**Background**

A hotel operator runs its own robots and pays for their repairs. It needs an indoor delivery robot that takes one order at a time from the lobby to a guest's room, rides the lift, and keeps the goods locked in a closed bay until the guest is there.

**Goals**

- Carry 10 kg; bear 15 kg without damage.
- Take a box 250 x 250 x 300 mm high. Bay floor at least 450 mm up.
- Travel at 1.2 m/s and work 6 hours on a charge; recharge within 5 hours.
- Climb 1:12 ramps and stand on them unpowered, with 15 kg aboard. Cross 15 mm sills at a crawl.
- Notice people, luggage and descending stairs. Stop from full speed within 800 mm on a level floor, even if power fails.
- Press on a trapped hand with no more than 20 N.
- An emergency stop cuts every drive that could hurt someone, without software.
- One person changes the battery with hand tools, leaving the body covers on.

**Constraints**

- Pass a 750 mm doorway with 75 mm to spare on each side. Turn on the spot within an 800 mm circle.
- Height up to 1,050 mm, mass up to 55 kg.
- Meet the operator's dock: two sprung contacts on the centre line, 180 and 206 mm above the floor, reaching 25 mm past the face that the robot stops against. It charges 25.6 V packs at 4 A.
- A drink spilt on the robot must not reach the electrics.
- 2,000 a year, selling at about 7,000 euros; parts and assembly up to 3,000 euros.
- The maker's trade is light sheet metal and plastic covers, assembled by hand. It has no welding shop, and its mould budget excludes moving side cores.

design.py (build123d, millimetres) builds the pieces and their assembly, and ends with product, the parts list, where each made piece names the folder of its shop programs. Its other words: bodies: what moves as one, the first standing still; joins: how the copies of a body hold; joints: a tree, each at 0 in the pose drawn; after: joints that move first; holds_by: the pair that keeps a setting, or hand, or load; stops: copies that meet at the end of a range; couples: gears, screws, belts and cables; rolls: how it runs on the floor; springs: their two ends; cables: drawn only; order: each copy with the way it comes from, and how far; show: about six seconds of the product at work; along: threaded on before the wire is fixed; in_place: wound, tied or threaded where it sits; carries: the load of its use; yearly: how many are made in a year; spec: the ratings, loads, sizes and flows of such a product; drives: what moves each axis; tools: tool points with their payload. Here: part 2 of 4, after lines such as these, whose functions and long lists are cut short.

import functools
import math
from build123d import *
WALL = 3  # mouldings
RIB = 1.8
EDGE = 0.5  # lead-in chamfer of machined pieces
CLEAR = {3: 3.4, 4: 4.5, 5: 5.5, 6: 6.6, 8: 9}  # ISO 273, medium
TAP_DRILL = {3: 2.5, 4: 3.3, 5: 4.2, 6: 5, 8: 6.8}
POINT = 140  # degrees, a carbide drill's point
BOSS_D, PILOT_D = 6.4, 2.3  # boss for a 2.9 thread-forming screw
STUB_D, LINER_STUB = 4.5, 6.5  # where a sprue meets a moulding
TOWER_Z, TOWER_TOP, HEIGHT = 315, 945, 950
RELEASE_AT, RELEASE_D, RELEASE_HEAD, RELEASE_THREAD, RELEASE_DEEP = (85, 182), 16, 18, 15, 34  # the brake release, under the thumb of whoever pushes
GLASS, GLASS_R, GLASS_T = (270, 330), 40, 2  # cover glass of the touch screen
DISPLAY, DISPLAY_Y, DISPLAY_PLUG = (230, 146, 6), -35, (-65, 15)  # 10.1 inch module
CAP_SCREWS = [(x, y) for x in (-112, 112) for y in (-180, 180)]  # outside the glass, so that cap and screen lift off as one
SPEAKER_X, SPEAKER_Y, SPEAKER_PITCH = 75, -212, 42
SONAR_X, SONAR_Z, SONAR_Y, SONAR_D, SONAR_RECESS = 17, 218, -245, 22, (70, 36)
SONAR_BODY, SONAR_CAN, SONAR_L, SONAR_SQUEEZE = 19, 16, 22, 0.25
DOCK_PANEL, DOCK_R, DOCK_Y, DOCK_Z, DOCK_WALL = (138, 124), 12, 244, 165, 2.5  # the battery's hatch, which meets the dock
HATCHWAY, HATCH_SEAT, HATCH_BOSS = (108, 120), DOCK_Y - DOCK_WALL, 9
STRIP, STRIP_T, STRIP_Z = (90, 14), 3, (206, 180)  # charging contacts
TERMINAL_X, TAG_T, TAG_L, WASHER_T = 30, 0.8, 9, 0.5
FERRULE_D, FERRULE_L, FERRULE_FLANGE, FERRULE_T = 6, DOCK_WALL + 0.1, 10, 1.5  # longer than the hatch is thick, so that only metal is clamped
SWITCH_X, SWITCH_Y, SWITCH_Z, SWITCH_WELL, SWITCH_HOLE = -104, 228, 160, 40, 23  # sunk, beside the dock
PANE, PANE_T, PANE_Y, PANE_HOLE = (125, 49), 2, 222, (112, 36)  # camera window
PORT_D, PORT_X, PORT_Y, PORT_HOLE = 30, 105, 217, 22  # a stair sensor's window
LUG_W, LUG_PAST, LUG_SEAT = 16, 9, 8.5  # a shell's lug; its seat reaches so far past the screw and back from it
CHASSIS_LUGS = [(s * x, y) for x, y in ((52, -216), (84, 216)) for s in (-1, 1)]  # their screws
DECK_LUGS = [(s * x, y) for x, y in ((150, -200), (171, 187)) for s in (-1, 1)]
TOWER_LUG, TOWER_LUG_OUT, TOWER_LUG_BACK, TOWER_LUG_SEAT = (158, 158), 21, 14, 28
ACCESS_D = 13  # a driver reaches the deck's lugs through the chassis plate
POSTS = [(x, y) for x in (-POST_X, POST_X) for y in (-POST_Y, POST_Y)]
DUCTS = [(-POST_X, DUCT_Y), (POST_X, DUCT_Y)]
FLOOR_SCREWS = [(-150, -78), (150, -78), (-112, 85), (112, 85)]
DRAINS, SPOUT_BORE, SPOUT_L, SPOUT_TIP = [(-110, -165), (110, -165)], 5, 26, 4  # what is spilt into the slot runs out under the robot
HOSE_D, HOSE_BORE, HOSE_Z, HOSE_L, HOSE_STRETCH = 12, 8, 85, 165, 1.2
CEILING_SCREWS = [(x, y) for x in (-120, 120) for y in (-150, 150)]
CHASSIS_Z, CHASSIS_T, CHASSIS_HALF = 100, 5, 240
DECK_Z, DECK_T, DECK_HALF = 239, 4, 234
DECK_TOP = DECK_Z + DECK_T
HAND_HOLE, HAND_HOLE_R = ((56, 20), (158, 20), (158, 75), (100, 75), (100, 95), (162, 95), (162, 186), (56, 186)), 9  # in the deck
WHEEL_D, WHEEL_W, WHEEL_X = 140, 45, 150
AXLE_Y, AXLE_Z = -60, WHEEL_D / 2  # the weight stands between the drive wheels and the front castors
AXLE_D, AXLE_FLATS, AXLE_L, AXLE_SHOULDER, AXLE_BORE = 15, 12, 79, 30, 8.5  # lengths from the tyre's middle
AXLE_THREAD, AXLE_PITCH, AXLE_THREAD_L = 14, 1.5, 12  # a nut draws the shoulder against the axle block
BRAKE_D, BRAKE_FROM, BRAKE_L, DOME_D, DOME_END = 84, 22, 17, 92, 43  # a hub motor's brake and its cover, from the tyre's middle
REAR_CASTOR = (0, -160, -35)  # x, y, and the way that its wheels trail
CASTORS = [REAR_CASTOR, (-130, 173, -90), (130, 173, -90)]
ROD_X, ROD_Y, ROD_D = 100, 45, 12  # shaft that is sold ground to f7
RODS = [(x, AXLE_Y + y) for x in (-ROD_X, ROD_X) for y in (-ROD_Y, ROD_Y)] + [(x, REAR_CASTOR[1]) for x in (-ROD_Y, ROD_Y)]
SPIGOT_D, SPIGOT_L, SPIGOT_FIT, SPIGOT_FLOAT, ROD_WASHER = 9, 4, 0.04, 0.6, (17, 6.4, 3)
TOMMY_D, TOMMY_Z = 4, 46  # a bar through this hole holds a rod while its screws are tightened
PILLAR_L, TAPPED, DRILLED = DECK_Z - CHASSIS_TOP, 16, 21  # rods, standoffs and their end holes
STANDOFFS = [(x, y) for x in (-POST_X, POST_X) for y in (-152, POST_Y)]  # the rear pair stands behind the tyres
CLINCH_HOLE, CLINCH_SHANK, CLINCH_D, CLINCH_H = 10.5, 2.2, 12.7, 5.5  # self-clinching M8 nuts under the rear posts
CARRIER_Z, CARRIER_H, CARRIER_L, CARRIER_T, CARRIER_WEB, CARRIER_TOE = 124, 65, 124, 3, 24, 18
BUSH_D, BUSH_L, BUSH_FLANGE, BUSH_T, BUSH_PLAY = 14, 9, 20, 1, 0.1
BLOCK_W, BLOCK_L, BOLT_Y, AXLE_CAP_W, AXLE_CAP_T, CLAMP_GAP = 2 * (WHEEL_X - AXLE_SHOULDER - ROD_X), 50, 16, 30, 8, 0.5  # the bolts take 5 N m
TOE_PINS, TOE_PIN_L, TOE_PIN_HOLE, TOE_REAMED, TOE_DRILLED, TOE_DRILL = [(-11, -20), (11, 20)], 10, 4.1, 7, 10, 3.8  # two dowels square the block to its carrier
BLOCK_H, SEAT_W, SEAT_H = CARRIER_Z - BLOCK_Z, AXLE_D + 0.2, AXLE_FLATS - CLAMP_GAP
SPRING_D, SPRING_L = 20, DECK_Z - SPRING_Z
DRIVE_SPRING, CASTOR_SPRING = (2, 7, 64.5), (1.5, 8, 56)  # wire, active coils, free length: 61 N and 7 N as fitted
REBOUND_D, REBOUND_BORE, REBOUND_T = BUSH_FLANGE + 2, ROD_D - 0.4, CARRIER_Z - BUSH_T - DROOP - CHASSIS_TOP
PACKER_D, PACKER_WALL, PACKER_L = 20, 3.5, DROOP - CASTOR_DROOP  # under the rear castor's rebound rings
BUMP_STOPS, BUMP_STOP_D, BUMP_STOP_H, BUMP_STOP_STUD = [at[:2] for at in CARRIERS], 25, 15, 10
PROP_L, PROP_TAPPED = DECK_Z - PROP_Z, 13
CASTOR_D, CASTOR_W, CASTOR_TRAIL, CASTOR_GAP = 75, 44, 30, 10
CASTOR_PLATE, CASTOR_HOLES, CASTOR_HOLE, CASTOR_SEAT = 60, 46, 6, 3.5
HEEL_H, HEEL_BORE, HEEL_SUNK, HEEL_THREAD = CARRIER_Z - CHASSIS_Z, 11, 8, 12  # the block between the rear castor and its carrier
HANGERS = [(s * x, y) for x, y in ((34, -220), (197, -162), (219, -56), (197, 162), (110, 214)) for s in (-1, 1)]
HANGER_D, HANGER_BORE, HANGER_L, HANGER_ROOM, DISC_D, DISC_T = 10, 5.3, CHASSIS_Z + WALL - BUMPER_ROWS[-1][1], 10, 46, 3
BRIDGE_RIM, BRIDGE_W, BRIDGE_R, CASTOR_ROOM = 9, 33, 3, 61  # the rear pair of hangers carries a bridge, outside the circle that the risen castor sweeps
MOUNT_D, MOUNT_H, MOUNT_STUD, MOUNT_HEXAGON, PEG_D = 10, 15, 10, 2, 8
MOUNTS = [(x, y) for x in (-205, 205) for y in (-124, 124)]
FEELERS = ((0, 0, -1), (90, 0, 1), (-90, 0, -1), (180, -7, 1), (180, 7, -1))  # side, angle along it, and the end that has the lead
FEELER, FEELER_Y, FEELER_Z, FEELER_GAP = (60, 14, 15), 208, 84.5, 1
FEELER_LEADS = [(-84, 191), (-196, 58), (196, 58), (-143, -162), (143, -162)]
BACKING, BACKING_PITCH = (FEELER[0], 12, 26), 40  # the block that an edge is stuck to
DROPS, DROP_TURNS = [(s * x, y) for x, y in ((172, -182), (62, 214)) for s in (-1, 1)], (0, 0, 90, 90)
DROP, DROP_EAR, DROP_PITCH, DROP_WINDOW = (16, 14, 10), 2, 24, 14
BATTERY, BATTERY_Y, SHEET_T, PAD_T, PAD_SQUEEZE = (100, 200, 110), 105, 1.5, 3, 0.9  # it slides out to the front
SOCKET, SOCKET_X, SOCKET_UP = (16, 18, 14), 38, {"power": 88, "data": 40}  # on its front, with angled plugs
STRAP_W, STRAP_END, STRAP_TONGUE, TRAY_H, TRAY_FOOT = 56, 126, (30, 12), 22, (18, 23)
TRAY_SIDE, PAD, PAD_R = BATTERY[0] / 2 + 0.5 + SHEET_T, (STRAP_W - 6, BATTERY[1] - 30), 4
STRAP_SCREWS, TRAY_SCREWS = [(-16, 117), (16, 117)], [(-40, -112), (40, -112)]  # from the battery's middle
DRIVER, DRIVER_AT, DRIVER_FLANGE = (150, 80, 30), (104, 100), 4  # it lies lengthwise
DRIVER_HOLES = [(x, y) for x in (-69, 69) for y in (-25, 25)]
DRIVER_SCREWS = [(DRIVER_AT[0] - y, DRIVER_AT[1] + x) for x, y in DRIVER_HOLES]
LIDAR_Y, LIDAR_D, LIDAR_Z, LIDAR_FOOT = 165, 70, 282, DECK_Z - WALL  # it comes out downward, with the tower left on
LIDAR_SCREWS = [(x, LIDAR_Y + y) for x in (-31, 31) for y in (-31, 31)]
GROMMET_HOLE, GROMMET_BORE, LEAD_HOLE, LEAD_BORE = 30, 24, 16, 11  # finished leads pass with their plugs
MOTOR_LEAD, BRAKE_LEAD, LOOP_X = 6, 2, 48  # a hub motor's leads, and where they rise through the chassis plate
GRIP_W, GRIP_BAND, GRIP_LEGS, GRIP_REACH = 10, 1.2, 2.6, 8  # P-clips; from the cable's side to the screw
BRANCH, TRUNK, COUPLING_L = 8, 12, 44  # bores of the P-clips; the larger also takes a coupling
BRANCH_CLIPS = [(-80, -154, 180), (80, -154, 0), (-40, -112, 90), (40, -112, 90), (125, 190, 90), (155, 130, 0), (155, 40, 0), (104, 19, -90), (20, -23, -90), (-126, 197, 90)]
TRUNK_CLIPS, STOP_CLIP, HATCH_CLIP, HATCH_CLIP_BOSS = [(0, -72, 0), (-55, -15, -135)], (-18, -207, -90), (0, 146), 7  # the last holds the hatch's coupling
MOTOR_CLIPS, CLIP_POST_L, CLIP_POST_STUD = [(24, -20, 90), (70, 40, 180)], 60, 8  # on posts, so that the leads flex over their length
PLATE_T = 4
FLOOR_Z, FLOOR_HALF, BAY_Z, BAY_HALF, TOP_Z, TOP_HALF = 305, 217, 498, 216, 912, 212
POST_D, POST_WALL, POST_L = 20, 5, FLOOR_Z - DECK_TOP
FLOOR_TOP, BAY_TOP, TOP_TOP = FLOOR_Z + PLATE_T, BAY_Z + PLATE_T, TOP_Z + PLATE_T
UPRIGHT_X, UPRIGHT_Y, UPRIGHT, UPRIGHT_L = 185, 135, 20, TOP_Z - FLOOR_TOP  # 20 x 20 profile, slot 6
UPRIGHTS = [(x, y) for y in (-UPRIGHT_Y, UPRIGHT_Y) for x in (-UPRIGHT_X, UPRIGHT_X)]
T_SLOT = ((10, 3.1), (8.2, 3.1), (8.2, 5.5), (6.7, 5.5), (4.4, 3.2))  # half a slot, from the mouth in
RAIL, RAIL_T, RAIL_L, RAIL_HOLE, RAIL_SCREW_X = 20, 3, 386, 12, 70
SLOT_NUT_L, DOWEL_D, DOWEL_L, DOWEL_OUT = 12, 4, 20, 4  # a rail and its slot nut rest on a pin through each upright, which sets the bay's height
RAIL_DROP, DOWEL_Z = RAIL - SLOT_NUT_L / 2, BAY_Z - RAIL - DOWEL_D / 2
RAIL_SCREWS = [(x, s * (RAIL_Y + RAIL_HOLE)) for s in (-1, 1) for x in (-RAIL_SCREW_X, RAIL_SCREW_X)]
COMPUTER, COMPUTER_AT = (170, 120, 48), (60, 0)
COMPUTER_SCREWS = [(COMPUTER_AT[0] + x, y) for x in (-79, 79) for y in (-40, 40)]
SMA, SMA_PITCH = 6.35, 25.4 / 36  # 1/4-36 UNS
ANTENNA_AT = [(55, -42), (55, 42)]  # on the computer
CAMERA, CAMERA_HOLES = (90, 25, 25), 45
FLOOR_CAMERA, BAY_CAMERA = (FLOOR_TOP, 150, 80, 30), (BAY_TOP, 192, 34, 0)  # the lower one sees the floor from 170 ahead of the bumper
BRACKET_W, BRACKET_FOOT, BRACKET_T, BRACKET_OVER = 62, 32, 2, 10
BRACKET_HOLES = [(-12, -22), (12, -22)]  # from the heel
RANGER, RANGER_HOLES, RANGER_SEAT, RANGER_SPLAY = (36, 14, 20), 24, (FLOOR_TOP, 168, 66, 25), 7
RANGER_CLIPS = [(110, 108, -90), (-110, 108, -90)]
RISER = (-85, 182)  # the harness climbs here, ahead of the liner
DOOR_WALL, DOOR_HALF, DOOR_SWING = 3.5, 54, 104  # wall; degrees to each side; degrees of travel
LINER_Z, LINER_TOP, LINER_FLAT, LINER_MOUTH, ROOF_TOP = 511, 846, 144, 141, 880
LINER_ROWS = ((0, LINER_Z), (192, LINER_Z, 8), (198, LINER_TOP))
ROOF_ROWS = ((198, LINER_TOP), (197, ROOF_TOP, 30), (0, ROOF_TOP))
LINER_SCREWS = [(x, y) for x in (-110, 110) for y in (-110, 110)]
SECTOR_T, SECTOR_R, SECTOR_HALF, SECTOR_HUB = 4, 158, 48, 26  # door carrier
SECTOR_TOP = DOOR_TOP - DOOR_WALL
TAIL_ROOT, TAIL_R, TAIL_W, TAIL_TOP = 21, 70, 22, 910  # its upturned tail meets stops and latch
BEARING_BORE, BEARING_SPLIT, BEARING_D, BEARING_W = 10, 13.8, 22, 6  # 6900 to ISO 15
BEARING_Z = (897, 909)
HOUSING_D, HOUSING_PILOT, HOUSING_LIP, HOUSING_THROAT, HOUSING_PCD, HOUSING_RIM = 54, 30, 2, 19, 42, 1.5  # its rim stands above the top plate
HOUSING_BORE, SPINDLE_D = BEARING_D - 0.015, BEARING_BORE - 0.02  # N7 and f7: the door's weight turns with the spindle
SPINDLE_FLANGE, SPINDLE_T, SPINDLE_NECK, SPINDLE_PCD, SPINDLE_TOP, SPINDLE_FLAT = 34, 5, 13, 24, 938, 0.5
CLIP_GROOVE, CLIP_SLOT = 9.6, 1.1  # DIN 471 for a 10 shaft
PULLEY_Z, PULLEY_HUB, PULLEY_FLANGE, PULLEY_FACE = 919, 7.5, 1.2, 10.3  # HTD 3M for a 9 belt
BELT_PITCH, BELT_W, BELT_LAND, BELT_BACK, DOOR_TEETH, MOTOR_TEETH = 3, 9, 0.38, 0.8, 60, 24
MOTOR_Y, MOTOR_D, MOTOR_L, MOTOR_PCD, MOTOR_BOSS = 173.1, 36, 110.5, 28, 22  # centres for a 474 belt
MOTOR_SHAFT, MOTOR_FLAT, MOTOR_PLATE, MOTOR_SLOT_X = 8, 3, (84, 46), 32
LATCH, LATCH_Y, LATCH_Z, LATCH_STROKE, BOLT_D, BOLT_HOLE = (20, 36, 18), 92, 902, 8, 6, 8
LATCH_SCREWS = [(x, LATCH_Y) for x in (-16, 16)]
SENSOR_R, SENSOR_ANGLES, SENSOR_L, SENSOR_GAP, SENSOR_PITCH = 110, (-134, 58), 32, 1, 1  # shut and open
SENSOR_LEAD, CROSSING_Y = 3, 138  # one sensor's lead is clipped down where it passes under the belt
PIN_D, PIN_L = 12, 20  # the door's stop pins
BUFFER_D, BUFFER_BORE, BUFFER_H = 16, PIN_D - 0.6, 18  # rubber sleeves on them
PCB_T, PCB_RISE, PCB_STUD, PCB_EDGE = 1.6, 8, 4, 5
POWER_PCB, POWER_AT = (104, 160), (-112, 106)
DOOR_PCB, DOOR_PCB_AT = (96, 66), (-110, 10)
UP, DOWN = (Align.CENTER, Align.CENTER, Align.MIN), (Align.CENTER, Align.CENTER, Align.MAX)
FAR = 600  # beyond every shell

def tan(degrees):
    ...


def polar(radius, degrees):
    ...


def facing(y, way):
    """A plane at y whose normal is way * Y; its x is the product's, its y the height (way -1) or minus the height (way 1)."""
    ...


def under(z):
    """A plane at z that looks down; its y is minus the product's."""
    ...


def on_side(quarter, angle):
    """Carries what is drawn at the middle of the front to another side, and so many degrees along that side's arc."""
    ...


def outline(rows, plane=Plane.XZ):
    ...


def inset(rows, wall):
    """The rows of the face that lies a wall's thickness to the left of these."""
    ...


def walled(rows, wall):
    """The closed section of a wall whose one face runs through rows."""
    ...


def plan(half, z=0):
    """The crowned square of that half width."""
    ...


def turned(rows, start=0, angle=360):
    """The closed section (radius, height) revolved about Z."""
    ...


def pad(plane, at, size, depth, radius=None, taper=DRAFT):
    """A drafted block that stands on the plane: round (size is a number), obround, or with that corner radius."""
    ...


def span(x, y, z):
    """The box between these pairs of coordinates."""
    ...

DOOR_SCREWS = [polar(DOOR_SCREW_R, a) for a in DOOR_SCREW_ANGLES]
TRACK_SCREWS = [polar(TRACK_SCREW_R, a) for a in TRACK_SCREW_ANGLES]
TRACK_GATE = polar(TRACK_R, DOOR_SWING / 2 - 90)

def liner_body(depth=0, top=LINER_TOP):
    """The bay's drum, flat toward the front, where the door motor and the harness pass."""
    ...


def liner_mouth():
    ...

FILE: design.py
def make_bay_liner():
    floor, reach, feet = under(LINER_Z), LINER_SCREWS[-1][0], LINER_Z - BAY_TOP
    with BuildPart() as liner:
        add(liner_body())
        add(liner_body(WALL, HEIGHT), mode=Mode.SUBTRACT)
        add(liner_mouth(), mode=Mode.SUBTRACT)
        for at in (-reach / 2, reach / 2):  # ribs carry the floor on the bay plate
            add([pad(floor, (at, 0), (RIB, 2.3 * reach), feet), pad(floor, (0, at), (3 * reach, RIB), feet)])
        add([pad(floor, at, BOSS_D + 0.4, feet) for at in LINER_SCREWS])
        add(pad(floor, (0, 0), LINER_STUB, feet))  # the sprue's stub
        with Locations([(x, y, BAY_TOP) for x, y in LINER_SCREWS]):
            Cylinder(PILOT_D / 2, feet + 0.8, align=UP, mode=Mode.SUBTRACT)
    return liner.part


def roof_body(depth=0, foot=LINER_TOP):
    rim, shoulder, _ = inset(ROOF_ROWS, depth)
    front = LINER_FLAT + LINER_ROWS[2][0] - LINER_ROWS[1][0] - depth
    flat = ((-FAR, foot), (front, foot), (front - 1, shoulder[1], 8 - depth), (-FAR, shoulder[1]))
    return turned(((0, foot), (rim[0], foot), shoulder, (0, shoulder[1])), 90) & Solid.extrude(outline(flat, Plane.YZ.offset(-FAR)), (2 * FAR, 0, 0))


def make_bay_roof():
    with BuildPart() as roof:
        add(roof_body())
        add(roof_body(WALL), mode=Mode.SUBTRACT)
    return roof.part


def make_camera_window():
    with BuildPart() as pane:
        with BuildSketch():
            SlotOverall(*PANE)
        extrude(amount=PANE_T)
    return pane.part


def make_stair_window():
    with BuildPart() as pane:
        Cylinder(PORT_D / 2, PANE_T, align=UP)
    return pane.part


def corners(size, at=(0, 0), edge=PCB_EDGE):
    return [(at[0] + u * (size[0] / 2 - edge), at[1] + v * (size[1] / 2 - edge)) for u in (-1, 1) for v in (-1, 1)]


def mirrored(x, y):
    """A point in all four quarters, the rear pair first."""
    return [(u * x, v * y) for v in (-1, 1) for u in (-1, 1)]


def clip_screws(clips, bore):
    return [tuple(Vector(x, y) + Vector(polar(bore / 2 + GRIP_REACH, side)))[:2] for x, y, side in clips]


CASTOR_SCREWS = [p for x, y, _ in CASTORS for p in corners((CASTOR_HOLES, CASTOR_HOLES), (x, y), 0)]
BACKINGS = [on_side(quarter, angle) * Pos(0, FEELER_Y - BACKING[1] / 2) for quarter, angle, _ in FEELERS]
FEELER_SCREWS = [tuple((at * Pos(s * BACKING_PITCH / 2, 0)).position)[:2] for at in BACKINGS for s in (-1, 1)]
DROP_SCREWS = [tuple(Vector(at) + Vector(polar(s * DROP_PITCH / 2, turn)))[:2] for at, turn in zip(DROPS, DROP_TURNS) for s in (-1, 1)]
BATTERY_SCREWS = [(x, BATTERY_Y + y) for x, y in TRAY_SCREWS + STRAP_SCREWS]
BRACKET_SCREWS = {z: [(x, heel + y) for x, y in BRACKET_HOLES] for z, heel, *_ in (FLOOR_CAMERA, BAY_CAMERA)}
HOUSING_SCREWS = [polar(HOUSING_PCD / 2, a) for a in (45, 135, 225, 315)]
SPINDLE_SCREWS = [polar(SPINDLE_PCD / 2, a) for a in (30, 150, 270)]
MOTOR_SCREWS = [polar(MOTOR_PCD / 2, a) for a in (45, 135, 225, 315)]
TENSION_SCREWS = [(x, MOTOR_Y) for x in (-MOTOR_SLOT_X, MOTOR_SLOT_X)]
SENSORS = [polar(SENSOR_R, a) for a in SENSOR_ANGLES]
BUFFERS = [tuple(Vector(side * (TAIL_W + BUFFER_D) / 2, TAIL_R - SECTOR_T / 2).rotate(Axis.Z, turn))[:2] for side, turn in ((1, 0), (-1, DOOR_SWING))]
CLIP_SCREWS, CLIP_POSTS = clip_screws(BRANCH_CLIPS, BRANCH) + clip_screws([*TRUNK_CLIPS, STOP_CLIP], TRUNK), clip_screws(MOTOR_CLIPS, BRANCH)
RANGER_FEET = [on_side(0, splay) * Pos(0, RANGER_SEAT[1], FLOOR_TOP) for splay in (RANGER_SPLAY, -RANGER_SPLAY)]
RANGER_SCREWS = [tuple((at * Pos(*hole)).position)[:2] for at in RANGER_FEET for hole in BRACKET_HOLES]
CROSSING_SCREW = (0, CROSSING_Y - SENSOR_LEAD / 2 - GRIP_REACH)
# Tapped holes, by thread.
CHASSIS_TAPS = {5: CASTOR_SCREWS[4:] + HANGERS, 4: MOUNTS + BATTERY_SCREWS + DRIVER_SCREWS + CHASSIS_LUGS + FEELER_SCREWS + CLIP_SCREWS + CLIP_POSTS,
                3: corners(POWER_PCB, POWER_AT) + DROP_SCREWS}
DECK_TAPS = {4: FLOOR_SCREWS + DECK_LUGS, 3: LIDAR_SCREWS}
FLOOR_TAPS = {4: CEILING_SCREWS + COMPUTER_SCREWS + BRACKET_SCREWS[FLOOR_TOP] + RANGER_SCREWS + clip_screws(RANGER_CLIPS, SENSOR_LEAD), 3: corners(DOOR_PCB, DOOR_PCB_AT)}
BAY_TAPS = {4: RAIL_SCREWS + TRACK_SCREWS + BRACKET_SCREWS[BAY_TOP]}
TOP_TAPS = {4: CAP_SCREWS + mirrored(*TOWER_LUG) + TENSION_SCREWS + [CROSSING_SCREW], 8: SENSORS}


def plate(half, thickness, taps, holes, windows=None):
    """A flat plate in the shells' plan, with tapped holes by thread, plain ones by diameter, and windows."""
    with BuildPart() as sheet:
        with BuildSketch():
            add(plan(half))
            for d, points in (*taps.items(), *holes.items()):
                with Locations(points):
                    Circle(d / 2, mode=Mode.SUBTRACT)
            if windows:
                add(windows, mode=Mode.SUBTRACT)
        extrude(amount=thickness)
    return sheet.part


def lug_notches(screws):
    """The plate's edge is cut back where the shells' lugs rise toward their roots."""
    with BuildSketch() as notches:
        with Locations([(x, y + math.copysign(LUG_SEAT + LUG_W, y)) for x, y in screws]):
            RectangleRounded(LUG_W + 8, 2 * LUG_W, 2)
    return notches.sketch


def make_chassis_plate():
    with BuildSketch() as wells:
        for s in (-1, 1):
            with Locations((s * WHEEL_X, AXLE_Y)):
                Rectangle(WHEEL_W + 9, WHEEL_D + 12)
            with Locations((s * (WHEEL_X + DOME_END / 2), AXLE_Y)):  # brake
                Rectangle(DOME_END + 5, DOME_D + 5)
            with Locations((s * ROD_X, AXLE_Y)):  # axle block and motor lead
                Rectangle(2 * (ROD_X - LOOP_X + 10), BLOCK_L + 8)
        with Locations(REAR_CASTOR[:2]):
            Rectangle(CASTOR_PLATE + 6, CASTOR_PLATE + 6)
        fillet(wells.vertices(), 4)
        add(lug_notches(CHASSIS_LUGS))
        with Locations((0, HATCH_SEAT - DOCK_WALL - 4)):  # the hatch's frame
            Rectangle(2 * CHASSIS_LUGS[-1][0], 20, align=(Align.CENTER, Align.MIN))
        with Locations(RODS[::2]):  # H7
            Circle(SPIGOT_D / 2)
    holes = {SPIGOT_D + SPIGOT_FLOAT: RODS[1::2], CLEAR[8]: STANDOFFS, LEAD_HOLE: FEELER_LEADS + DRAINS, DROP_WINDOW: DROPS, ACCESS_D: DECK_LUGS}
    return plate(CHASSIS_HALF, CHASSIS_T, CHASSIS_TAPS, holes, wells.sketch)


def make_deck():
    with BuildSketch() as hatches:  # a hand reaches the plugs below; a tongue is left for the slot floor's screw
        add([outline([(s * x, y, HAND_HOLE_R) for x, y in HAND_HOLE[::s]], Plane.XY) for s in (-1, 1)])
        add(lug_notches(DECK_LUGS))
        with Locations((0, LIDAR_Y)):  # the lidar and its plug
            Circle(LIDAR_D / 2 + 1)
            RectangleRounded(LIDAR_D / 2 + PLUG_L + 2, 18, 2, align=(Align.MIN, Align.CENTER))
    holes = {CLEAR[6]: RODS + BUMP_STOPS, CLEAR[8]: STANDOFFS, CLINCH_HOLE: POSTS[::2], GROMMET_HOLE: DUCTS, HOSE_D + 4: DRAINS}
    return plate(DECK_HALF, DECK_T, DECK_TAPS, holes, hatches.sketch)


def make_tower_floor():
    return plate(FLOOR_HALF, PLATE_T, FLOOR_TAPS, {CLEAR[6]: UPRIGHTS, CLEAR[8]: POSTS, GROMMET_HOLE: DUCTS})


def make_bay_plate():
    with BuildSketch() as notches:
        with Locations(mirrored(UPRIGHT_X + UPRIGHT, UPRIGHT_Y)):
            RectangleRounded(3 * UPRIGHT + 1.5, UPRIGHT + 1.5, 2)
    holes = {CLEAR[3] + 0.6: LINER_SCREWS, GROMMET_HOLE: [RISER], 2 * STUB_D: [(0, 0), TRACK_GATE]}  # the last two clear the gates of liner and track
    return plate(BAY_HALF, PLATE_T, BAY_TAPS, holes, notches.sketch)


def make_top_plate():
    holes = {CLEAR[6]: UPRIGHTS + BUFFERS, CLEAR[4]: HOUSING_SCREWS + LATCH_SCREWS, GROMMET_HOLE: [RISER, RELEASE_AT], HOUSING_PILOT + 0.2: [(0, 0)], MOTOR_D + 6: [(0, MOTOR_Y)]}
    return plate(TOP_HALF, PLATE_T, TOP_TAPS, holes)


# ================================================================ suspension
def end_holes(thread, low, high, tapped=TAPPED):
    """The tapped holes in both ends of a bar."""
    with BuildPart() as holes, Locations(Pos(0, 0, low), Pos(0, 0, high) * Rot(180, 0, 0)):
        Cylinder(thread / 2, tapped, align=UP)
        Cylinder(TAP_DRILL[thread] / 2, DRILLED, align=UP)
        with Locations((0, 0, DRILLED)):
            Cone(TAP_DRILL[thread] / 2, 0, TAP_DRILL[thread] / 2 * tan(90 - POINT / 2), align=UP)
    return holes.part


def pillar(d, thread, length, tapped=TAPPED):
    with BuildPart() as rod:
        Cylinder(d / 2, length, align=UP)
        chamfer(rod.edges().filter_by(GeomType.CIRCLE), EDGE)
        add(end_holes(thread, 0, length, tapped), mode=Mode.SUBTRACT)
    return rod.part


def make_guide_rod():
    with BuildPart() as rod:
        Cylinder(ROD_D / 2, PILLAR_L, align=UP)
        Cylinder((SPIGOT_D - SPIGOT_FIT) / 2, SPIGOT_L, align=DOWN)
        ends = rod.edges().filter_by(GeomType.CIRCLE).sort_by(Axis.Z)
        chamfer([ends[0], ends[-1]], EDGE)
        add(end_holes(6, -SPIGOT_L, PILLAR_L), mode=Mode.SUBTRACT)
        with Locations(Plane.YZ), Locations((0, TOMMY_Z)):
            Hole(TOMMY_D / 2)
    return rod.part


def make_standoff():
    return pillar(POST_D, 8, PILLAR_L)


def make_buffer_post():
    return pillar(POST_D, 6, PROP_L, PROP_TAPPED)


def make_stop_pin():
    with BuildPart() as pin:
        Cylinder(PIN_D / 2, PIN_L, align=DOWN)
        chamfer(pin.edges().filter_by(GeomType.CIRCLE), EDGE)
        Hole(TAP_DRILL[6] / 2)
        Cylinder(3, TAPPED, align=DOWN, mode=Mode.SUBTRACT)  # M6
    return pin.part


def make_slot_post():
    with BuildPart() as post:
        Cylinder(POST_D / 2, POST_L, align=UP)
        Hole(POST_D / 2 - POST_WALL)
    return post.part


def make_wheel_carrier():
    bend = 2 * CARRIER_T
    channel = ((-CARRIER_TOE, 0), (CARRIER_WEB, 0, bend), (CARRIER_WEB, CARRIER_H, bend), (-CARRIER_TOE, CARRIER_H))
    with BuildPart() as carrier:
        extrude(outline(walled(channel, CARRIER_T)), amount=CARRIER_L / 2, both=True)
        with Locations((0, -ROD_Y), (0, ROD_Y)):  # H7, reamed in line
            Hole(BUSH_D / 2)
        with Locations((0, -BOLT_Y), (0, BOLT_Y)):
            Cylinder(CLEAR[6] / 2, CARRIER_T, align=UP, mode=Mode.SUBTRACT)
        with Locations(TOE_PINS):
            Cylinder(TOE_PIN_HOLE / 2, CARRIER_T, align=UP, mode=Mode.SUBTRACT)
    return carrier.part


def make_axle_block():
    with BuildPart() as block:
        Box(BLOCK_W, BLOCK_L, BLOCK_H, align=UP)
        Box(BLOCK_W, SEAT_W, SEAT_H, align=UP, mode=Mode.SUBTRACT)  # takes the axle's flats
        with Locations((0, -BOLT_Y), (0, BOLT_Y)):
            Hole(CLEAR[6] / 2)
        with Locations([Pos(x, y, BLOCK_H) * Rot(180, 0, 0) for x, y in TOE_PINS]):  # H7
            Cylinder(DOWEL_D / 2, TOE_REAMED, align=UP, mode=Mode.SUBTRACT)
            Cylinder(TOE_DRILL / 2, TOE_DRILLED, align=UP, mode=Mode.SUBTRACT)
            with Locations((0, 0, TOE_DRILLED)):
                Cone(TOE_DRILL / 2, 0, TOE_DRILL / 2 * tan(90 - POINT / 2), align=UP, mode=Mode.SUBTRACT)
    return block.part


def make_castor_block():
    with BuildPart() as block:
        Box(CASTOR_PLATE, CASTOR_PLATE, HEEL_H, align=UP)
        with Locations((0, -BOLT_Y), (0, BOLT_Y)):
            Hole(CLEAR[6] / 2)
            Cylinder(HEEL_BORE / 2, HEEL_SUNK, align=UP, mode=Mode.SUBTRACT)
        with GridLocations(CASTOR_HOLES, CASTOR_HOLES, 2, 2):  # M5
            Hole(TAP_DRILL[5] / 2)
            Cylinder(2.5, HEEL_THREAD, align=UP, mode=Mode.SUBTRACT)
    return block.part


def make_axle_cap():
    with BuildPart() as cap:
        with BuildSketch():
            RectangleRounded(AXLE_CAP_W, BLOCK_L + 2, 3)
            with Locations((0, -BOLT_Y), (0, BOLT_Y)):
                Circle(CLEAR[6] / 2, mode=Mode.SUBTRACT)
        extrude(amount=AXLE_CAP_T)
    return cap.part


def ring(outside, bore, height):
    with BuildPart() as tube:
        with BuildSketch():
            Circle(outside / 2)
            Circle(bore / 2, mode=Mode.SUBTRACT)
        extrude(amount=height)
    return tube.part


def make_suspension_spring():
    return ring(SPRING_D, SPRING_D - 2 * DRIVE_SPRING[0], SPRING_L)


def make_castor_spring():
    return ring(SPRING_D, SPRING_D - 2 * CASTOR_SPRING[0], SPRING_L)


def make_rebound_ring():
    return ring(REBOUND_D, REBOUND_BORE, REBOUND_T)


def make_rebound_spacer():
    return ring(PACKER_D, PACKER_D - 2 * PACKER_WALL, PACKER_L)


# ================================================================ holders
STRAP_LEG, STRAP_H = BATTERY[1] / 2 + 0.5, BATTERY[2] + PAD_T - PAD_SQUEEZE
STRAP_SHOULDER, TRAY_BACK, TRAY_REAR = SHEET_T - STRAP_LEG, -STRAP_LEG - SHEET_T, 2 * SHEET_T - BATTERY[1] / 2
TRAY_SLOT, TRAY_SLOT_TOP = (STRAP_TONGUE[0] + 1, SHEET_T + 1), STRAP_H + 2 * SHEET_T  # the strap's tongue hooks in here
TRAY_TOP = TRAY_SLOT_TOP + 5


def tray_tabs():
    """The tray's two rear feet and its front tongue."""
    with BuildSketch() as tabs:
        with Locations([(x, TRAY_REAR) for x, _ in TRAY_SCREWS]):
            Rectangle(*TRAY_FOOT, align=(Align.CENTER, Align.MAX))
        Rectangle(STRAP_W, STRAP_END, align=(Align.CENTER, Align.MIN))
        with Locations(TRAY_SCREWS + STRAP_SCREWS):
            Circle(CLEAR[4] / 2, mode=Mode.SUBTRACT)
    return tabs.sketch


def make_battery_tray():
    side, bend = TRAY_SIDE, 2 * SHEET_T
    channel, back = ((-side, TRAY_H), (-side, 0, bend), (side, 0, bend), (side, TRAY_H)), ((TRAY_BACK, TRAY_TOP), (TRAY_BACK, 0, bend), (0, 0))
    with BuildPart() as tray:
        extrude(outline(walled(channel, SHEET_T), facing(TRAY_REAR, -1)), amount=BATTERY[1] / 2 - TRAY_REAR, dir=(0, 1, 0))
        extrude(outline(walled(back, SHEET_T), Plane.YZ), amount=STRAP_W / 2, both=True)
        extrude(tray_tabs(), amount=SHEET_T)
        with Locations((0, TRAY_BACK, TRAY_SLOT_TOP)):
            Box(TRAY_SLOT[0], 4 * SHEET_T, TRAY_SLOT[1], align=DOWN, mode=Mode.SUBTRACT)
    return tray.part

def make_battery_strap():
    step = ((STRAP_SHOULDER, STRAP_H), (STRAP_LEG, STRAP_H, SHEET_T), (STRAP_LEG, 0, 2 * SHEET_T), (STRAP_END, 0))
    with BuildPart() as strap:
        extrude(outline(walled(step, SHEET_T), Plane.YZ), amount=STRAP_W / 2, both=True)
        with Locations((0, STRAP_SHOULDER, STRAP_H)):
            Box(*STRAP_TONGUE, SHEET_T, align=(Align.CENTER, Align.MAX, Align.MIN))
        with Locations(STRAP_SCREWS):
            Hole(CLEAR[5] / 2)
    return strap.part


def make_backing_block():
    with BuildPart() as block:
        Box(*BACKING, align=DOWN)
        with GridLocations(BACKING_PITCH, 0, 2, 1):
            Hole(CLEAR[4] / 2)
    return block.part


def make_bumper_disc():
    return ring(DISC_D, CLEAR[5], DISC_T)


def make_bumper_bridge():  # about the middle between its hangers
    x, y = HANGERS[1]
    with BuildPart() as bridge:
        with BuildSketch() as sketch:
            with Locations((0, BRIDGE_RIM)):
                Rectangle(2 * (x + BRIDGE_RIM), BRIDGE_W, align=(Align.CENTER, Align.MAX))
            with Locations((0, REAR_CASTOR[1] - y)):
                Circle(CASTOR_ROOM, mode=Mode.SUBTRACT)
            fillet(sketch.vertices(), BRIDGE_R)
        extrude(amount=DISC_T)
        with Locations((-x, 0), (x, 0)):
            Hole(CLEAR[5] / 2)
    return bridge.part


def make_battery_pad():
    with BuildPart() as foam:
        with BuildSketch():
            RectangleRounded(*PAD, PAD_R)
        extrude(amount=PAD_T)
    return foam.part


def make_charging_strip():
    with BuildPart() as strip:
        with BuildSketch():
            SlotOverall(*STRIP)
            with Locations((-TERMINAL_X, 0), (TERMINAL_X, 0)):  # M3
                Circle(1.5, mode=Mode.SUBTRACT)
        extrude(amount=STRIP_T)
    return strip.part


def make_contact_sleeve():
    with BuildPart() as sleeve:
        Cylinder(FERRULE_D / 2, FERRULE_L, align=DOWN)
        with Locations((0, 0, -FERRULE_L)):
            Cylinder(FERRULE_FLANGE / 2, FERRULE_T, align=DOWN)
        Hole(CLEAR[3] / 2)
    return sleeve.part


DOWEL_HOLES = (DOWEL_Z - FLOOR_TOP, TOP_Z - DOWEL_Z)  # two, so that an upright fits either way up


def upright_section():
    """Corners of the slotted profile."""
    half = UPRIGHT / 2
    side = [(half, 1 - half), *((u, -v) for u, v in T_SLOT), *T_SLOT[::-1], (half, half - 1)]
    return [tuple(Vector(p).rotate(Axis.Z, turn))[:2] for turn in (0, 90, 180, 270) for p in side]


def make_upright():
    with BuildPart() as upright:
        with BuildSketch():
            Polygon(*upright_section(), align=None)
            Circle(TAP_DRILL[6] / 2, mode=Mode.SUBTRACT)
        extrude(amount=UPRIGHT_L)
        with Locations(Pos(0, 0, 0), Pos(0, 0, UPRIGHT_L) * Rot(180, 0, 0)):  # M6
            Cylinder(3, TAPPED, align=UP, mode=Mode.SUBTRACT)
        with Locations(Plane.XZ), Locations([(0, z) for z in DOWEL_HOLES]):  # reamed
            Hole(DOWEL_D / 2)
    return upright.part


def make_bay_rail():
    with BuildPart() as rail:
        extrude(outline(walled(((0, RAIL), (0, 0), (RAIL, 0)), RAIL_T), Plane.YZ), amount=RAIL_L / 2, both=True)
        with Locations((-RAIL_SCREW_X, RAIL_HOLE), (RAIL_SCREW_X, RAIL_HOLE)):
            Hole(CLEAR[4] / 2)
        with Locations(Plane.XZ), Locations((-UPRIGHT_X, RAIL_DROP), (UPRIGHT_X, RAIL_DROP)):
            Hole(CLEAR[5] / 2)
    return rail.part


def camera_bracket(up, tilt, width=BRACKET_W, holes=CAMERA_HOLES):
    angle = ((-BRACKET_FOOT, 0), (0, 0, 2 * BRACKET_T), polar(up + BRACKET_OVER, 90 - tilt))
    with BuildPart() as bracket:
        extrude(outline(walled(angle, BRACKET_T), Plane.YZ), amount=width / 2, both=True)
        with Locations(BRACKET_HOLES):
            Hole(CLEAR[4] / 2)
        with Locations(Rot(90 - tilt, 0, 0)), Locations((-holes / 2, up), (holes / 2, up)):
            Hole(CLEAR[3] / 2)
    return bracket.part


def make_camera_bracket():
    return camera_bracket(*BAY_CAMERA[2:])


def make_tilted_bracket():
    return camera_bracket(*FLOOR_CAMERA[2:])


def make_stair_bracket():
    return camera_bracket(*RANGER_SEAT[2:], RANGER[0], RANGER_HOLES)


# ================================================================ door drive
TAIL_H = TAIL_TOP - SECTOR_TOP + SECTOR_T
TAIL_HOLE = LATCH_Z - SECTOR_TOP + SECTOR_T


def sector_sketch():
    """The flat part of the door carrier, without its tail and its tapped holes."""
    fan = lambda apex, half: ((0, -apex), Vector(0, -apex) + Vector(polar(FAR, -90 - half)), Vector(0, -apex) + Vector(polar(FAR, half - 90)))
    with BuildSketch() as windows:
        Circle(SECTOR_R - 24)
        Polygon(*fan(SECTOR_HUB, SECTOR_HALF), align=None, mode=Mode.INTERSECT)
        Rectangle(16, FAR, mode=Mode.SUBTRACT)
        fillet(windows.vertices(), 8)
    with BuildSketch() as sector:
        Circle(SECTOR_R)
        Polygon(*fan(0, SECTOR_HALF), align=None, mode=Mode.INTERSECT)
        fillet(sector.vertices().group_by(Axis.Y)[0], 5)
        Circle(SECTOR_HUB)
        add(windows.sketch, mode=Mode.SUBTRACT)
        Circle(BEARING_BORE / 2 + 0.1, mode=Mode.SUBTRACT)
        with Locations(SPINDLE_SCREWS):
            Circle(CLEAR[4] / 2, mode=Mode.SUBTRACT)
    return sector.sketch


def make_door_carrier():
    tail = ((TAIL_ROOT, 0), (TAIL_R, 0, 2 * SECTOR_T), (TAIL_R, TAIL_H))
    with BuildPart() as carrier:
        extrude(sector_sketch(), amount=SECTOR_T)
        extrude(outline(walled(tail, SECTOR_T), Plane.YZ), amount=TAIL_W / 2, both=True)
        with Locations(DOOR_SCREWS):  # M4
            Hole(2)
        with Locations(Plane.XZ), Locations((0, TAIL_HOLE)):  # for the latch bolt
            Hole(BOLT_HOLE / 2)
    return carrier.part


SPINDLE_SEAT, SPINDLE_CLIP, SPINDLE_L = BEARING_Z[0] - SECTOR_TOP, BEARING_Z[1] + BEARING_W - SECTOR_TOP, SPINDLE_TOP - SECTOR_TOP


def make_door_spindle():
    r = SPINDLE_D / 2
    with BuildPart() as spindle:
        with Locations((0, 0, -SECTOR_T)):
            Cylinder(r, SECTOR_T + SPINDLE_L, align=UP)
        chamfer(spindle.edges().filter_by(GeomType.CIRCLE), EDGE)
        Cylinder(SPINDLE_FLANGE / 2, SPINDLE_T, align=UP)
        Cylinder(SPINDLE_NECK / 2, SPINDLE_SEAT, align=UP)
        with Locations((0, 0, SPINDLE_CLIP)):
            add(ring(SPINDLE_NECK, CLIP_GROOVE, CLIP_SLOT), mode=Mode.SUBTRACT)
        add(span((r - SPINDLE_FLAT, 2 * r), (-r, r), (PULLEY_Z - SECTOR_TOP, SPINDLE_L)), mode=Mode.SUBTRACT)  # flat for the set screw
        with Locations(SPINDLE_SCREWS):  # M4
            Hole(2)
    return spindle.part


HOUSING_TOP, HOUSING_SEAT = PLATE_T + HOUSING_RIM, BEARING_Z[0] - TOP_Z
HOUSING_FOOT, HOUSING_THREAD = HOUSING_SEAT - HOUSING_LIP, 10


def make_bearing_housing():
    pilot, seat = HOUSING_PILOT / 2, HOUSING_BORE / 2
    section = ((HOUSING_THROAT / 2, HOUSING_FOOT), (HOUSING_D / 2, HOUSING_FOOT), (HOUSING_D / 2, 0), (pilot, 0), (pilot, HOUSING_TOP - EDGE), (pilot - EDGE, HOUSING_TOP),
               (seat + EDGE, HOUSING_TOP), (seat, HOUSING_TOP - EDGE), (seat, HOUSING_SEAT), (HOUSING_THROAT / 2, HOUSING_SEAT))
    with BuildPart() as housing:
        revolve(outline(section), axis=Axis.Z)
        with Locations(HOUSING_SCREWS):  # M4
            Hole(TAP_DRILL[4] / 2)
            Cylinder(2, HOUSING_THREAD, align=DOWN, mode=Mode.SUBTRACT)
    return housing.part


SPACER_D, SPACER_BORE, SPACER_L = BEARING_D - 0.2, BEARING_BORE + 0.2, BEARING_Z[1] - BEARING_Z[0] - BEARING_W


def make_bearing_spacer():
    return ring(SPACER_D, HOUSING_THROAT, SPACER_L)


def make_spindle_spacer():
    return ring(SPINDLE_NECK, SPACER_BORE, SPACER_L)


def make_motor_plate():
    with BuildPart() as sheet:
        with BuildSketch():
            RectangleRounded(*MOTOR_PLATE, 6)
            Circle(MOTOR_BOSS / 2 + 0.1, mode=Mode.SUBTRACT)
            with Locations(MOTOR_SCREWS):
                Circle(CLEAR[3] / 2, mode=Mode.SUBTRACT)
            with Locations((-MOTOR_SLOT_X, 0), (MOTOR_SLOT_X, 0)):  # slides to tension the belt
                SlotCenterToCenter(5, CLEAR[4], rotation=90, mode=Mode.SUBTRACT)
        extrude(amount=BRACKET_T)
    return sheet.part


# ================================================================ circuit boards
def bare_board(size):
    with BuildPart() as board:
        with BuildSketch():
            Rectangle(*size)
            with Locations(corners(size)):
                Circle(1.6, mode=Mode.SUBTRACT)
        extrude(amount=PCB_T)
    return board.part


def make_power_board():
    return bare_board(POWER_PCB)


def make_door_board():
    return bare_board(DOOR_PCB)


# ================================================================ bought units
def make_hub_motor_stator():  # along Z, the axle toward -Z
    with BuildPart() as stator:
        with Locations((0, 0, AXLE_THREAD_L - AXLE_L)):
            Cylinder(AXLE_D / 2, AXLE_L - AXLE_THREAD_L + BRAKE_FROM + BRAKE_L, align=UP)
            Cylinder(AXLE_THREAD / 2, AXLE_THREAD_L, align=DOWN)
        chamfer(stator.edges().sort_by(Axis.Z)[0], EDGE)
        with Locations((0, 0, -AXLE_L)):
            Cylinder(AXLE_BORE / 2, AXLE_L, align=UP, mode=Mode.SUBTRACT)
            with GridLocations(AXLE_FLATS + 4, 0, 2, 1):
                Box(4, AXLE_D, AXLE_L - AXLE_SHOULDER, align=UP, mode=Mode.SUBTRACT)
        Cylinder(36, 5)
        with Locations((0, 0, -12)):  # wound laminations
            add(ring(100, 68, 24))
    return stator.part


def make_hub_motor_rotor():
    rim, side = WHEEL_D / 2 - 10, WHEEL_W / 2
    bore = AXLE_D / 2 + 0.03
    dome, room = DOME_D / 2, BRAKE_FROM - 0.5
    shell = ((bore, -side - 2), (20, -side - 2), (26, 2 - side), (rim - 5, 2 - side), (rim - 4, -side), (rim, -side), (rim, side), (rim - 4, side), (rim - 5, side - 2),
             (dome, side - 2), (dome, DOME_END, 4), (0, DOME_END), (0, DOME_END - WALL), (dome - WALL, DOME_END - WALL), (dome - WALL, room), (bore, room),
             (bore, 9), (20, 9), (22, 17), (52, 17), (50.5, 12), (50.5, -12), (52, -17), (22, -17), (20, -13), (bore, -13))
    with BuildPart() as rotor:  # covers, magnet ring and both ball bearings in one
        revolve(outline(shell), axis=Axis.Z)
    return rotor.part


def make_wheel_brake():  # coil, springs, armature and friction disc in one
    return ring(BRAKE_D, AXLE_D, BRAKE_L)


def make_tyre():
    r, side = WHEEL_D / 2, WHEEL_W / 2
    with BuildPart() as tyre:
        revolve(outline(((r - 10, -side), (r, -side, 7), (r, side, 7), (r - 10, side))), axis=Axis.Z)
        with Locations((0, 0, -8), (0, 0, 6)):  # tread grooves
            add(ring(WHEEL_D + 2, WHEEL_D - 3, 2), mode=Mode.SUBTRACT)
    return tyre.part


CASTOR_AXLE, CASTOR_RACE = CASTOR_D / 2 - CHASSIS_Z, CASTOR_SEAT + 9


def make_castor_mount():
    with BuildPart() as mount:
        Box(CASTOR_PLATE, CASTOR_PLATE, CASTOR_SEAT, align=DOWN)
        fillet(mount.edges().filter_by(Axis.Z), 5)
        with GridLocations(CASTOR_HOLES, CASTOR_HOLES, 2, 2):
            Hole(CASTOR_HOLE / 2)
        Cylinder(18, CASTOR_RACE, align=DOWN)  # ball race
        Cylinder(5, CASTOR_RACE + 28, align=DOWN)
    return mount.part


def make_castor_hood():
    top = -CASTOR_RACE - 0.05
    with BuildPart() as hood:
        with BuildSketch(Plane.XZ):
            with Locations((CASTOR_TRAIL, CASTOR_AXLE)):
                Circle(CASTOR_D / 2 - 2)
            Polygon((-12, top), (-5, CASTOR_AXLE), (CASTOR_TRAIL + 18, CASTOR_AXLE + 30), (12, top - 10), (12, top), align=None)
            with Locations((CASTOR_TRAIL, CASTOR_AXLE)):
                Circle(4.05, mode=Mode.SUBTRACT)
        extrude(amount=CASTOR_GAP / 2 - 0.2, both=True)
        with Locations((0, 0, top)):
            Cone(13, 18, 34, align=DOWN)
            Cylinder(5.05, 28.5, align=DOWN, mode=Mode.SUBTRACT)
        for side in (-1, 1):  # room for the wheels
            with Locations(Pos(CASTOR_TRAIL, side * (CASTOR_GAP / 2 - 0.2), CASTOR_AXLE) * Rot(-90 * side, 0, 0)):
                Cylinder(CASTOR_D / 2 + 1.5, CASTOR_W, align=UP, mode=Mode.SUBTRACT)
    return hood.part


def make_castor_wheel():  # both wheels with their tyres and axle, along Z
    r, side, gap = CASTOR_D / 2, CASTOR_W / 2, CASTOR_GAP / 2
    half = ((4, gap), (r, gap, 2), (r, side - 2, 6), (r - 9, side - 2), (r - 10, side - 3.5), (12, side - 2), (10, side), (0, side))
    with BuildPart() as wheel:
        revolve(outline((*half, *((u, -v, *blend) for u, v, *blend in half[::-1]))), axis=Axis.Z)
    return wheel.part


def make_bush():
    with BuildPart() as bush:
        Cylinder(BUSH_D / 2, BUSH_L - BUSH_T, align=DOWN)
        chamfer(bush.edges().sort_by(Axis.Z)[0], EDGE)
        Cylinder(BUSH_FLANGE / 2, BUSH_T, align=UP)
        Hole((ROD_D + BUSH_PLAY) / 2)
    return bush.part


def make_bump_stop(height):  # rubber, steel plate and stud in one
    with BuildPart() as buffer:
        Cylinder(BUMP_STOP_D / 2, height, align=DOWN)
        Cylinder(3, BUMP_STOP_STUD, align=UP)  # M6
    return buffer.part


def make_bumper_mount():  # rubber, steel plates and studs in one
    with BuildPart() as mount:
        with BuildSketch():
            RegularPolygon(MOUNT_D / 2 + 0.5, 6, major_radius=False)
        extrude(amount=-MOUNT_HEXAGON)
        Cylinder(MOUNT_D / 2, MOUNT_H, align=DOWN)
        with Locations((0, 0, MOUNT_STUD)):  # M4
            Cylinder(2, MOUNT_H + 2 * MOUNT_STUD, align=DOWN)
    return mount.part


def make_bumper_switch():
    length, deep, high = FEELER
    with BuildPart() as edge:
        extrude(outline(((0, -high / 2), (deep, -high / 2, 6), (deep, high / 2, 6), (0, high / 2)), Plane.YZ), amount=length / 2, both=True)
    return edge.part


def make_drop_sensor():  # it looks down
    with BuildPart() as sensor:
        Box(DROP_PITCH + 8, DROP[1], DROP_EAR, align=UP)
        Box(*DROP, align=UP)
        with Locations((0, 0, DROP[2])):  # plug
            Box(8, 5, PLUG_L, align=UP)
        with GridLocations(DROP_PITCH, 0, 2, 1):
            Hole(CLEAR[3] / 2)
        with GridLocations(6, 0, 2, 1):  # sender and receiver
            Cylinder(2.5, 1, align=UP, mode=Mode.SUBTRACT)
    return sensor.part


def make_stair_sensor():  # its back on y = 0
    with BuildPart() as sensor:
        with BuildSketch(facing(0, 1)):
            RectangleRounded(RANGER[0], RANGER[2], 4)
        extrude(amount=RANGER[1])
        with Locations(facing(0, 1)), GridLocations(RANGER_HOLES, 0, 2, 1):  # M3
            Cylinder(1.5, 5, align=UP, mode=Mode.SUBTRACT)
        with Locations(facing(RANGER[1], 1)), GridLocations(9, 0, 2, 1):  # sender and receiver
            Cylinder(4, 1, align=DOWN, mode=Mode.SUBTRACT)
        with Locations((-RANGER[0] / 2, RANGER[1] / 2)):  # plug
            Box(2 * PLUG_L, 5, 10)
    return sensor.part


def make_battery():
    with BuildPart() as pack:
        Box(*BATTERY, align=UP)
        fillet(pack.edges(), 4)
        with Locations([(-SOCKET_X, BATTERY[1] / 2, z) for z in SOCKET_UP.values()] + [(SOCKET_X, BATTERY[1] / 2, SOCKET_UP["power"])]):  # plugs; fuse holder
            Box(*SOCKET, align=(Align.CENTER, Align.MIN, Align.CENTER))
    return pack.part


def finned_case(size, holes, fins, flange=WALL):
    """A metal case between two flanges."""
    with BuildPart() as case:
        Box(size[0], size[1], flange, align=UP)
        Box(size[0] - 26, size[1], size[2], align=UP)
        with Locations((0, 0, size[2])), GridLocations(8, 0, fins, 1):
            Box(5, size[1], 7, align=DOWN, mode=Mode.SUBTRACT)
        with Locations(holes):
            Hole(CLEAR[4] / 2)
    return case.part


DRIVER_PLUGS = {"enable": (-48, -22), "supply": (-48, 0), "left": (-48, 22), "bus": (48, -22), "right": (48, 22)}
COMPUTER_PLUGS = {"screen": (-55, 1), "camera 2": (-30, 1), "camera 1": (-5, 1), "lidar": (25, 1), "wheels": (50, 1),
                  "door": (-55, -1), "supply": (-30, -1), "speaker 1": (-5, -1), "speaker 2": (25, -1)}
PLUG_L = 10


def make_wheel_driver():
    with BuildPart() as driver:
        add(finned_case(DRIVER, DRIVER_HOLES, 8, DRIVER_FLANGE))
        with Locations([(x, y, DRIVER[2]) for x, y in DRIVER_PLUGS.values()]):
            Box(20, 12, PLUG_L, align=UP)
    return driver.part


def make_computer():
    with BuildPart() as computer:
        add(finned_case(COMPUTER, [(x - COMPUTER_AT[0], y) for x, y in COMPUTER_SCREWS], 11))
        with Locations([(x, side * COMPUTER[1] / 2, COMPUTER[2] / 2) for x, side in COMPUTER_PLUGS.values()]):
            Box(16, 2 * PLUG_L, 9)
        with Locations([(x, y, COMPUTER[2]) for x, y in ANTENNA_AT]):  # SMA sockets
            Cylinder(SMA / 2, 6, align=UP)
    return computer.part


def make_antenna():
    with BuildPart() as antenna:
        revolve(outline(((SMA / 2, 0), (5, 0), (5, 20), (3.5, 90, 2), (0, 90), (0, 7), (SMA / 2, 7))), axis=Axis.Z)
    return antenna.part


LIDAR_BODY = LIDAR_Z - 11 - LIDAR_FOOT


def make_lidar_base():
    with BuildPart() as base:
        Box(LIDAR_D + 2, LIDAR_D + 2, WALL, align=UP)
        fillet(base.edges().filter_by(Axis.Z), 5)
        with Locations([(x, y - LIDAR_Y) for x, y in LIDAR_SCREWS]):
            Hole(CLEAR[3] / 2)
        Cylinder(LIDAR_D / 2, LIDAR_BODY, align=UP)
        with Locations((LIDAR_D / 2, 0, DECK_TOP - LIDAR_FOOT)):  # plug
            Box(2 * PLUG_L, 14, 8, align=UP)
        with Locations((0, 0, LIDAR_BODY)):
            Cylinder(10.05, 15, align=DOWN, mode=Mode.SUBTRACT)
    return base.part


def make_lidar_head():  # about its scan plane
    with BuildPart() as head:
        Cylinder(LIDAR_D / 2 - 2, 21)
        fillet(head.edges().sort_by(Axis.Z)[-1], 3)
        Cylinder(10, 25.95, align=DOWN)
        with Locations(facing(LIDAR_D / 2 - 7, 1)), GridLocations(18, 0, 2, 1):  # sender and receiver
            Cylinder(6, 10, align=UP, mode=Mode.SUBTRACT)
    return head.part


def make_depth_camera():  # its back on y = 0
    with BuildPart() as camera:
        with BuildSketch(facing(0, 1)):
            SlotOverall(CAMERA[0], CAMERA[2])
        extrude(amount=CAMERA[1])
        with Locations(facing(0, 1)), GridLocations(CAMERA_HOLES, 0, 2, 1):  # M3
            Cylinder(1.5, 5, align=UP, mode=Mode.SUBTRACT)
        with Locations(facing(CAMERA[1], 1)), GridLocations(20, 0, 4, 1):
            Cylinder(5, 1, align=DOWN, mode=Mode.SUBTRACT)
        with Locations((-CAMERA[0] / 2, CAMERA[1] / 2)):  # plug
            Box(2 * PLUG_L, 12, 7)
    return camera.part


def make_ultrasonic_sensor():
    can = SONAR_CAN / 2
    with BuildPart() as sensor:
        revolve(outline(((0, -SONAR_L), (can, -SONAR_L), (can, 1.4, 0.5), (0, 1.4))), axis=Axis.Z)
        with Locations((0, 0, -SONAR_L)):  # keyed plug
            Box(10, 6, PLUG_L, align=DOWN)
    return sensor.part


def make_sensor_sleeve():
    r, can, body = SONAR_D / 2, SONAR_CAN / 2, SONAR_BODY / 2 + SONAR_SQUEEZE
    with BuildPart() as sleeve:
        revolve(outline(((can, -12), (body - 1, -12), (body, -10), (body, 0), (r, 0), (r, 2, 1), (can, 2))), axis=Axis.Z)
    return sleeve.part


STOP_COLLAR, STOP_NECK, STOP_HEAD, STOP_RISE, STOP_DEEP, STOP_TRAVEL = 29.5, 22, 40, 39, 47, 5


def make_stop_button_body():
    with BuildPart() as body:
        Cylinder(STOP_COLLAR / 2, 11, align=UP)
        fillet(body.edges().sort_by(Axis.Z)[-1], 1.2)
        Cylinder(STOP_NECK / 2, 13, align=DOWN)
        with Locations((0, 0, 5)):
            Cylinder(9.05, 6, align=UP, mode=Mode.SUBTRACT)
    return body.part


def make_stop_button_head():
    r = STOP_HEAD / 2
    with BuildPart() as head:
        revolve(outline(((0, 10), (9, 10), (9, 20), (r, 20, 1.5), (r, STOP_RISE, 8), (0, STOP_RISE))), axis=Axis.Z)
    return head.part


def make_stop_button_nut():
    with BuildPart() as nut:
        add(ring(29, STOP_NECK, 6))
        with PolarLocations(14.5, 12):
            Hole(1.45)
    return nut.part


def make_stop_button_contacts():
    with BuildPart() as contacts:
        with Locations((0, 0, -13)):
            Box(STOP_COLLAR, STOP_COLLAR, 6, align=DOWN)
        with Locations((0, 0, -STOP_DEEP)), GridLocations(0, 10, 1, 2):  # lying flat, inside the rear carrier's channel
            Box(38, 9.7, STOP_DEEP - 19, align=UP)
    return contacts.part


SWITCH_DEEP = 25


def make_main_switch():  # case and rocker in one
    r = SWITCH_HOLE / 2 - 0.15
    with BuildPart() as switch:
        revolve(outline(((0, -17), (r, -17), (r, 0), (13, 0), (13, 2.2, 1), (0, 2.2))), axis=Axis.Z)
        with Locations(Pos(0, 0, 1.5) * Rot(10, 0, 0)):  # rocker
            Cylinder(9.6, 5)
        for s in (-1, 1):  # sprung wings
            extrude(outline(((s * (r - 1), -DOCK_WALL), (s * (r + 0.7), -DOCK_WALL), (s * (r - 1), -16))), amount=2.5, both=True)
        with Locations((0, 0, -SWITCH_DEEP)), GridLocations(0, 7, 1, 2):
            Box(6.3, 0.8, 9, align=UP)
    return switch.part


def make_release_button():  # barrel, button and plug in one
    r, head = RELEASE_D / 2, RELEASE_HEAD / 2
    with BuildPart() as button:
        revolve(outline(((0, -RELEASE_DEEP), (r - 1, -RELEASE_DEEP), (r - 1, -RELEASE_THREAD), (r, -RELEASE_THREAD), (r, 0), (head, 0), (head, 2, 1), (6, 2), (6, 2.3), (0, 2.3))), axis=Axis.Z)
    return button.part


def make_coupling():  # plug and socket as mated, along Y
    r, end = TRUNK / 2, COUPLING_L / 2
    half = ((r - 1, 8), (r, 8.5), (r, 14), (3.5, end), (0, end))
    with BuildPart() as coupling:
        revolve(outline(((0, -end), (3.5, -end), (r, -14), (r, 7.5), *half), Plane.XY), axis=Axis.Y)
    return coupling.part


def make_loudspeaker():  # its front on z = 0
    with BuildPart() as speaker:
        Box(52, 52, 1.5, align=DOWN)
        fillet(speaker.edges().filter_by(Axis.Z), 5)
        with GridLocations(SPEAKER_PITCH, SPEAKER_PITCH, 2, 2):
            Hole(CLEAR[3] / 2)
        revolve(outline(((0, -33), (20, -33), (20, -19), (17, -19), (24, -1), (0, -1))), axis=Axis.Z)
        revolve(outline(((0, -8), (8, -11), (22, 0), (0, 0))), axis=Axis.Z, mode=Mode.SUBTRACT)  # cone
    return speaker.part


def make_touch_screen():
    with BuildPart() as screen:
        with BuildSketch():
            RectangleRounded(*GLASS, GLASS_R)
        extrude(amount=GLASS_T)
        with Locations((0, DISPLAY_Y)):
            Box(*DISPLAY, align=DOWN)
        with Locations((*DISPLAY_PLUG, -DISPLAY[2])):  # angled plug
            Box(12, 2 * PLUG_L, 7, align=DOWN)
    return screen.part


def make_door_motor():  # planetary gear motor 36; its face on z = 0
    r = MOTOR_D / 2
    with BuildPart() as motor:
        revolve(outline(((0, -MOTOR_L), (r - 1, -MOTOR_L), (r - 1, 14 - MOTOR_L), (r - 0.1, 14 - MOTOR_L), (r - 0.1, -39.5), (r, -39.5), (r, 0),
                         (MOTOR_BOSS / 2, 0), (MOTOR_BOSS / 2, 2.5), (4.03, 2.5), (4.03, -10.05), (0, -10.05))), axis=Axis.Z)
        with Locations(MOTOR_SCREWS):  # M3
            Cylinder(1.5, 7, align=DOWN, mode=Mode.SUBTRACT)
    return motor.part


def make_door_motor_shaft():
    with BuildPart() as shaft:
        with Locations((0, 0, -10)):
            Cylinder(MOTOR_SHAFT / 2, 30, align=UP)
        chamfer(shaft.edges().sort_by(Axis.Z)[-1], EDGE)
        add(span((MOTOR_FLAT, 5), (-5, 5), (4, 20)), mode=Mode.SUBTRACT)
    return shaft.part


def pitch_radius(teeth):
    return teeth * BELT_PITCH / (2 * math.pi)


def make_pulley(teeth, bore, hub, screw):
    tip = pitch_radius(teeth) - BELT_LAND
    with BuildPart() as pulley:
        with BuildSketch(Plane.XY.offset(PULLEY_HUB + PULLEY_FLANGE)):
            Circle(tip)
            with PolarLocations(tip - 0.3, teeth):
                Circle(1, mode=Mode.SUBTRACT)
        extrude(amount=PULLEY_FACE)
        Cylinder(hub / 2, PULLEY_HUB, align=UP)
        with Locations((0, 0, PULLEY_HUB), (0, 0, PULLEY_HUB + PULLEY_FLANGE + PULLEY_FACE)):
            Cylinder(tip + 2, PULLEY_FLANGE, align=UP)
        Hole(bore / 2 + 0.01)  # H7
        with Locations(Pos(0, 0, PULLEY_HUB / 2) * Rot(0, 90, 0)):
            Cylinder(screw / 2, hub, align=UP, mode=Mode.SUBTRACT)
    return pulley.part


def make_door_belt():
    big, small = pitch_radius(DOOR_TEETH), pitch_radius(MOTOR_TEETH)
    lean = math.degrees(math.asin((big - small) / MOTOR_Y))
    with BuildPart() as belt:
        for more, mode in ((BELT_BACK, Mode.ADD), (-BELT_LAND, Mode.SUBTRACT)):
            (x0, y0), (x1, y1) = polar(big + more, lean), polar(small + more, lean)
            with BuildSketch():
                with BuildLine():
                    ThreePointArc((-x0, y0), (0, -big - more), (x0, y0))
                    Line((x0, y0), (x1, MOTOR_Y + y1))
                    ThreePointArc((x1, MOTOR_Y + y1), (0, MOTOR_Y + small + more), (-x1, MOTOR_Y + y1))
                    Line((-x1, MOTOR_Y + y1), (-x0, y0))
                make_face()
            extrude(amount=BELT_W / 2, both=True, mode=mode)
    return belt.part


def make_latch_solenoid():  # about its bolt's axis, along Y
    top = TOP_Z - LATCH_Z
    with BuildPart() as body:
        with Locations((0, 0, top)):
            Box(*LATCH, align=DOWN)
            Box(2 * LATCH_SCREWS[1][0] + 10, 20, 4, align=DOWN)
        with Locations([(x, 0) for x, _ in LATCH_SCREWS]):  # M4
            Hole(2)
        with Locations(facing(-LATCH[1] / 2, 1)):
            Cylinder(BOLT_D / 2 + 0.05, 14, align=UP, mode=Mode.SUBTRACT)
        with Locations(facing(14 - LATCH[1] / 2, 1)):  # the armature's room
            Cylinder(4.55, 8 + LATCH_STROKE, align=UP, mode=Mode.SUBTRACT)
    return body.part


def make_latch_bolt():
    with BuildPart() as bolt:
        with Locations(facing(14 - LATCH[1] / 2, 1)):
            Cylinder(BOLT_D / 2, 24, align=DOWN)
            Cylinder(4.5, 8, align=UP)
        chamfer(bolt.edges().sort_by(Axis.Y)[0], 1)
    return bolt.part


def make_door_sensor():  # M8 x 1 barrel and its lock nut in one
    with BuildPart() as sensor:
        Cylinder(4, SENSOR_L, align=UP)
        with BuildSketch(Plane.XY.offset(TOP_TOP - SECTOR_TOP - SENSOR_GAP)):
            RegularPolygon(6.5, 6, major_radius=False)
        extrude(amount=4)
    return sensor.part
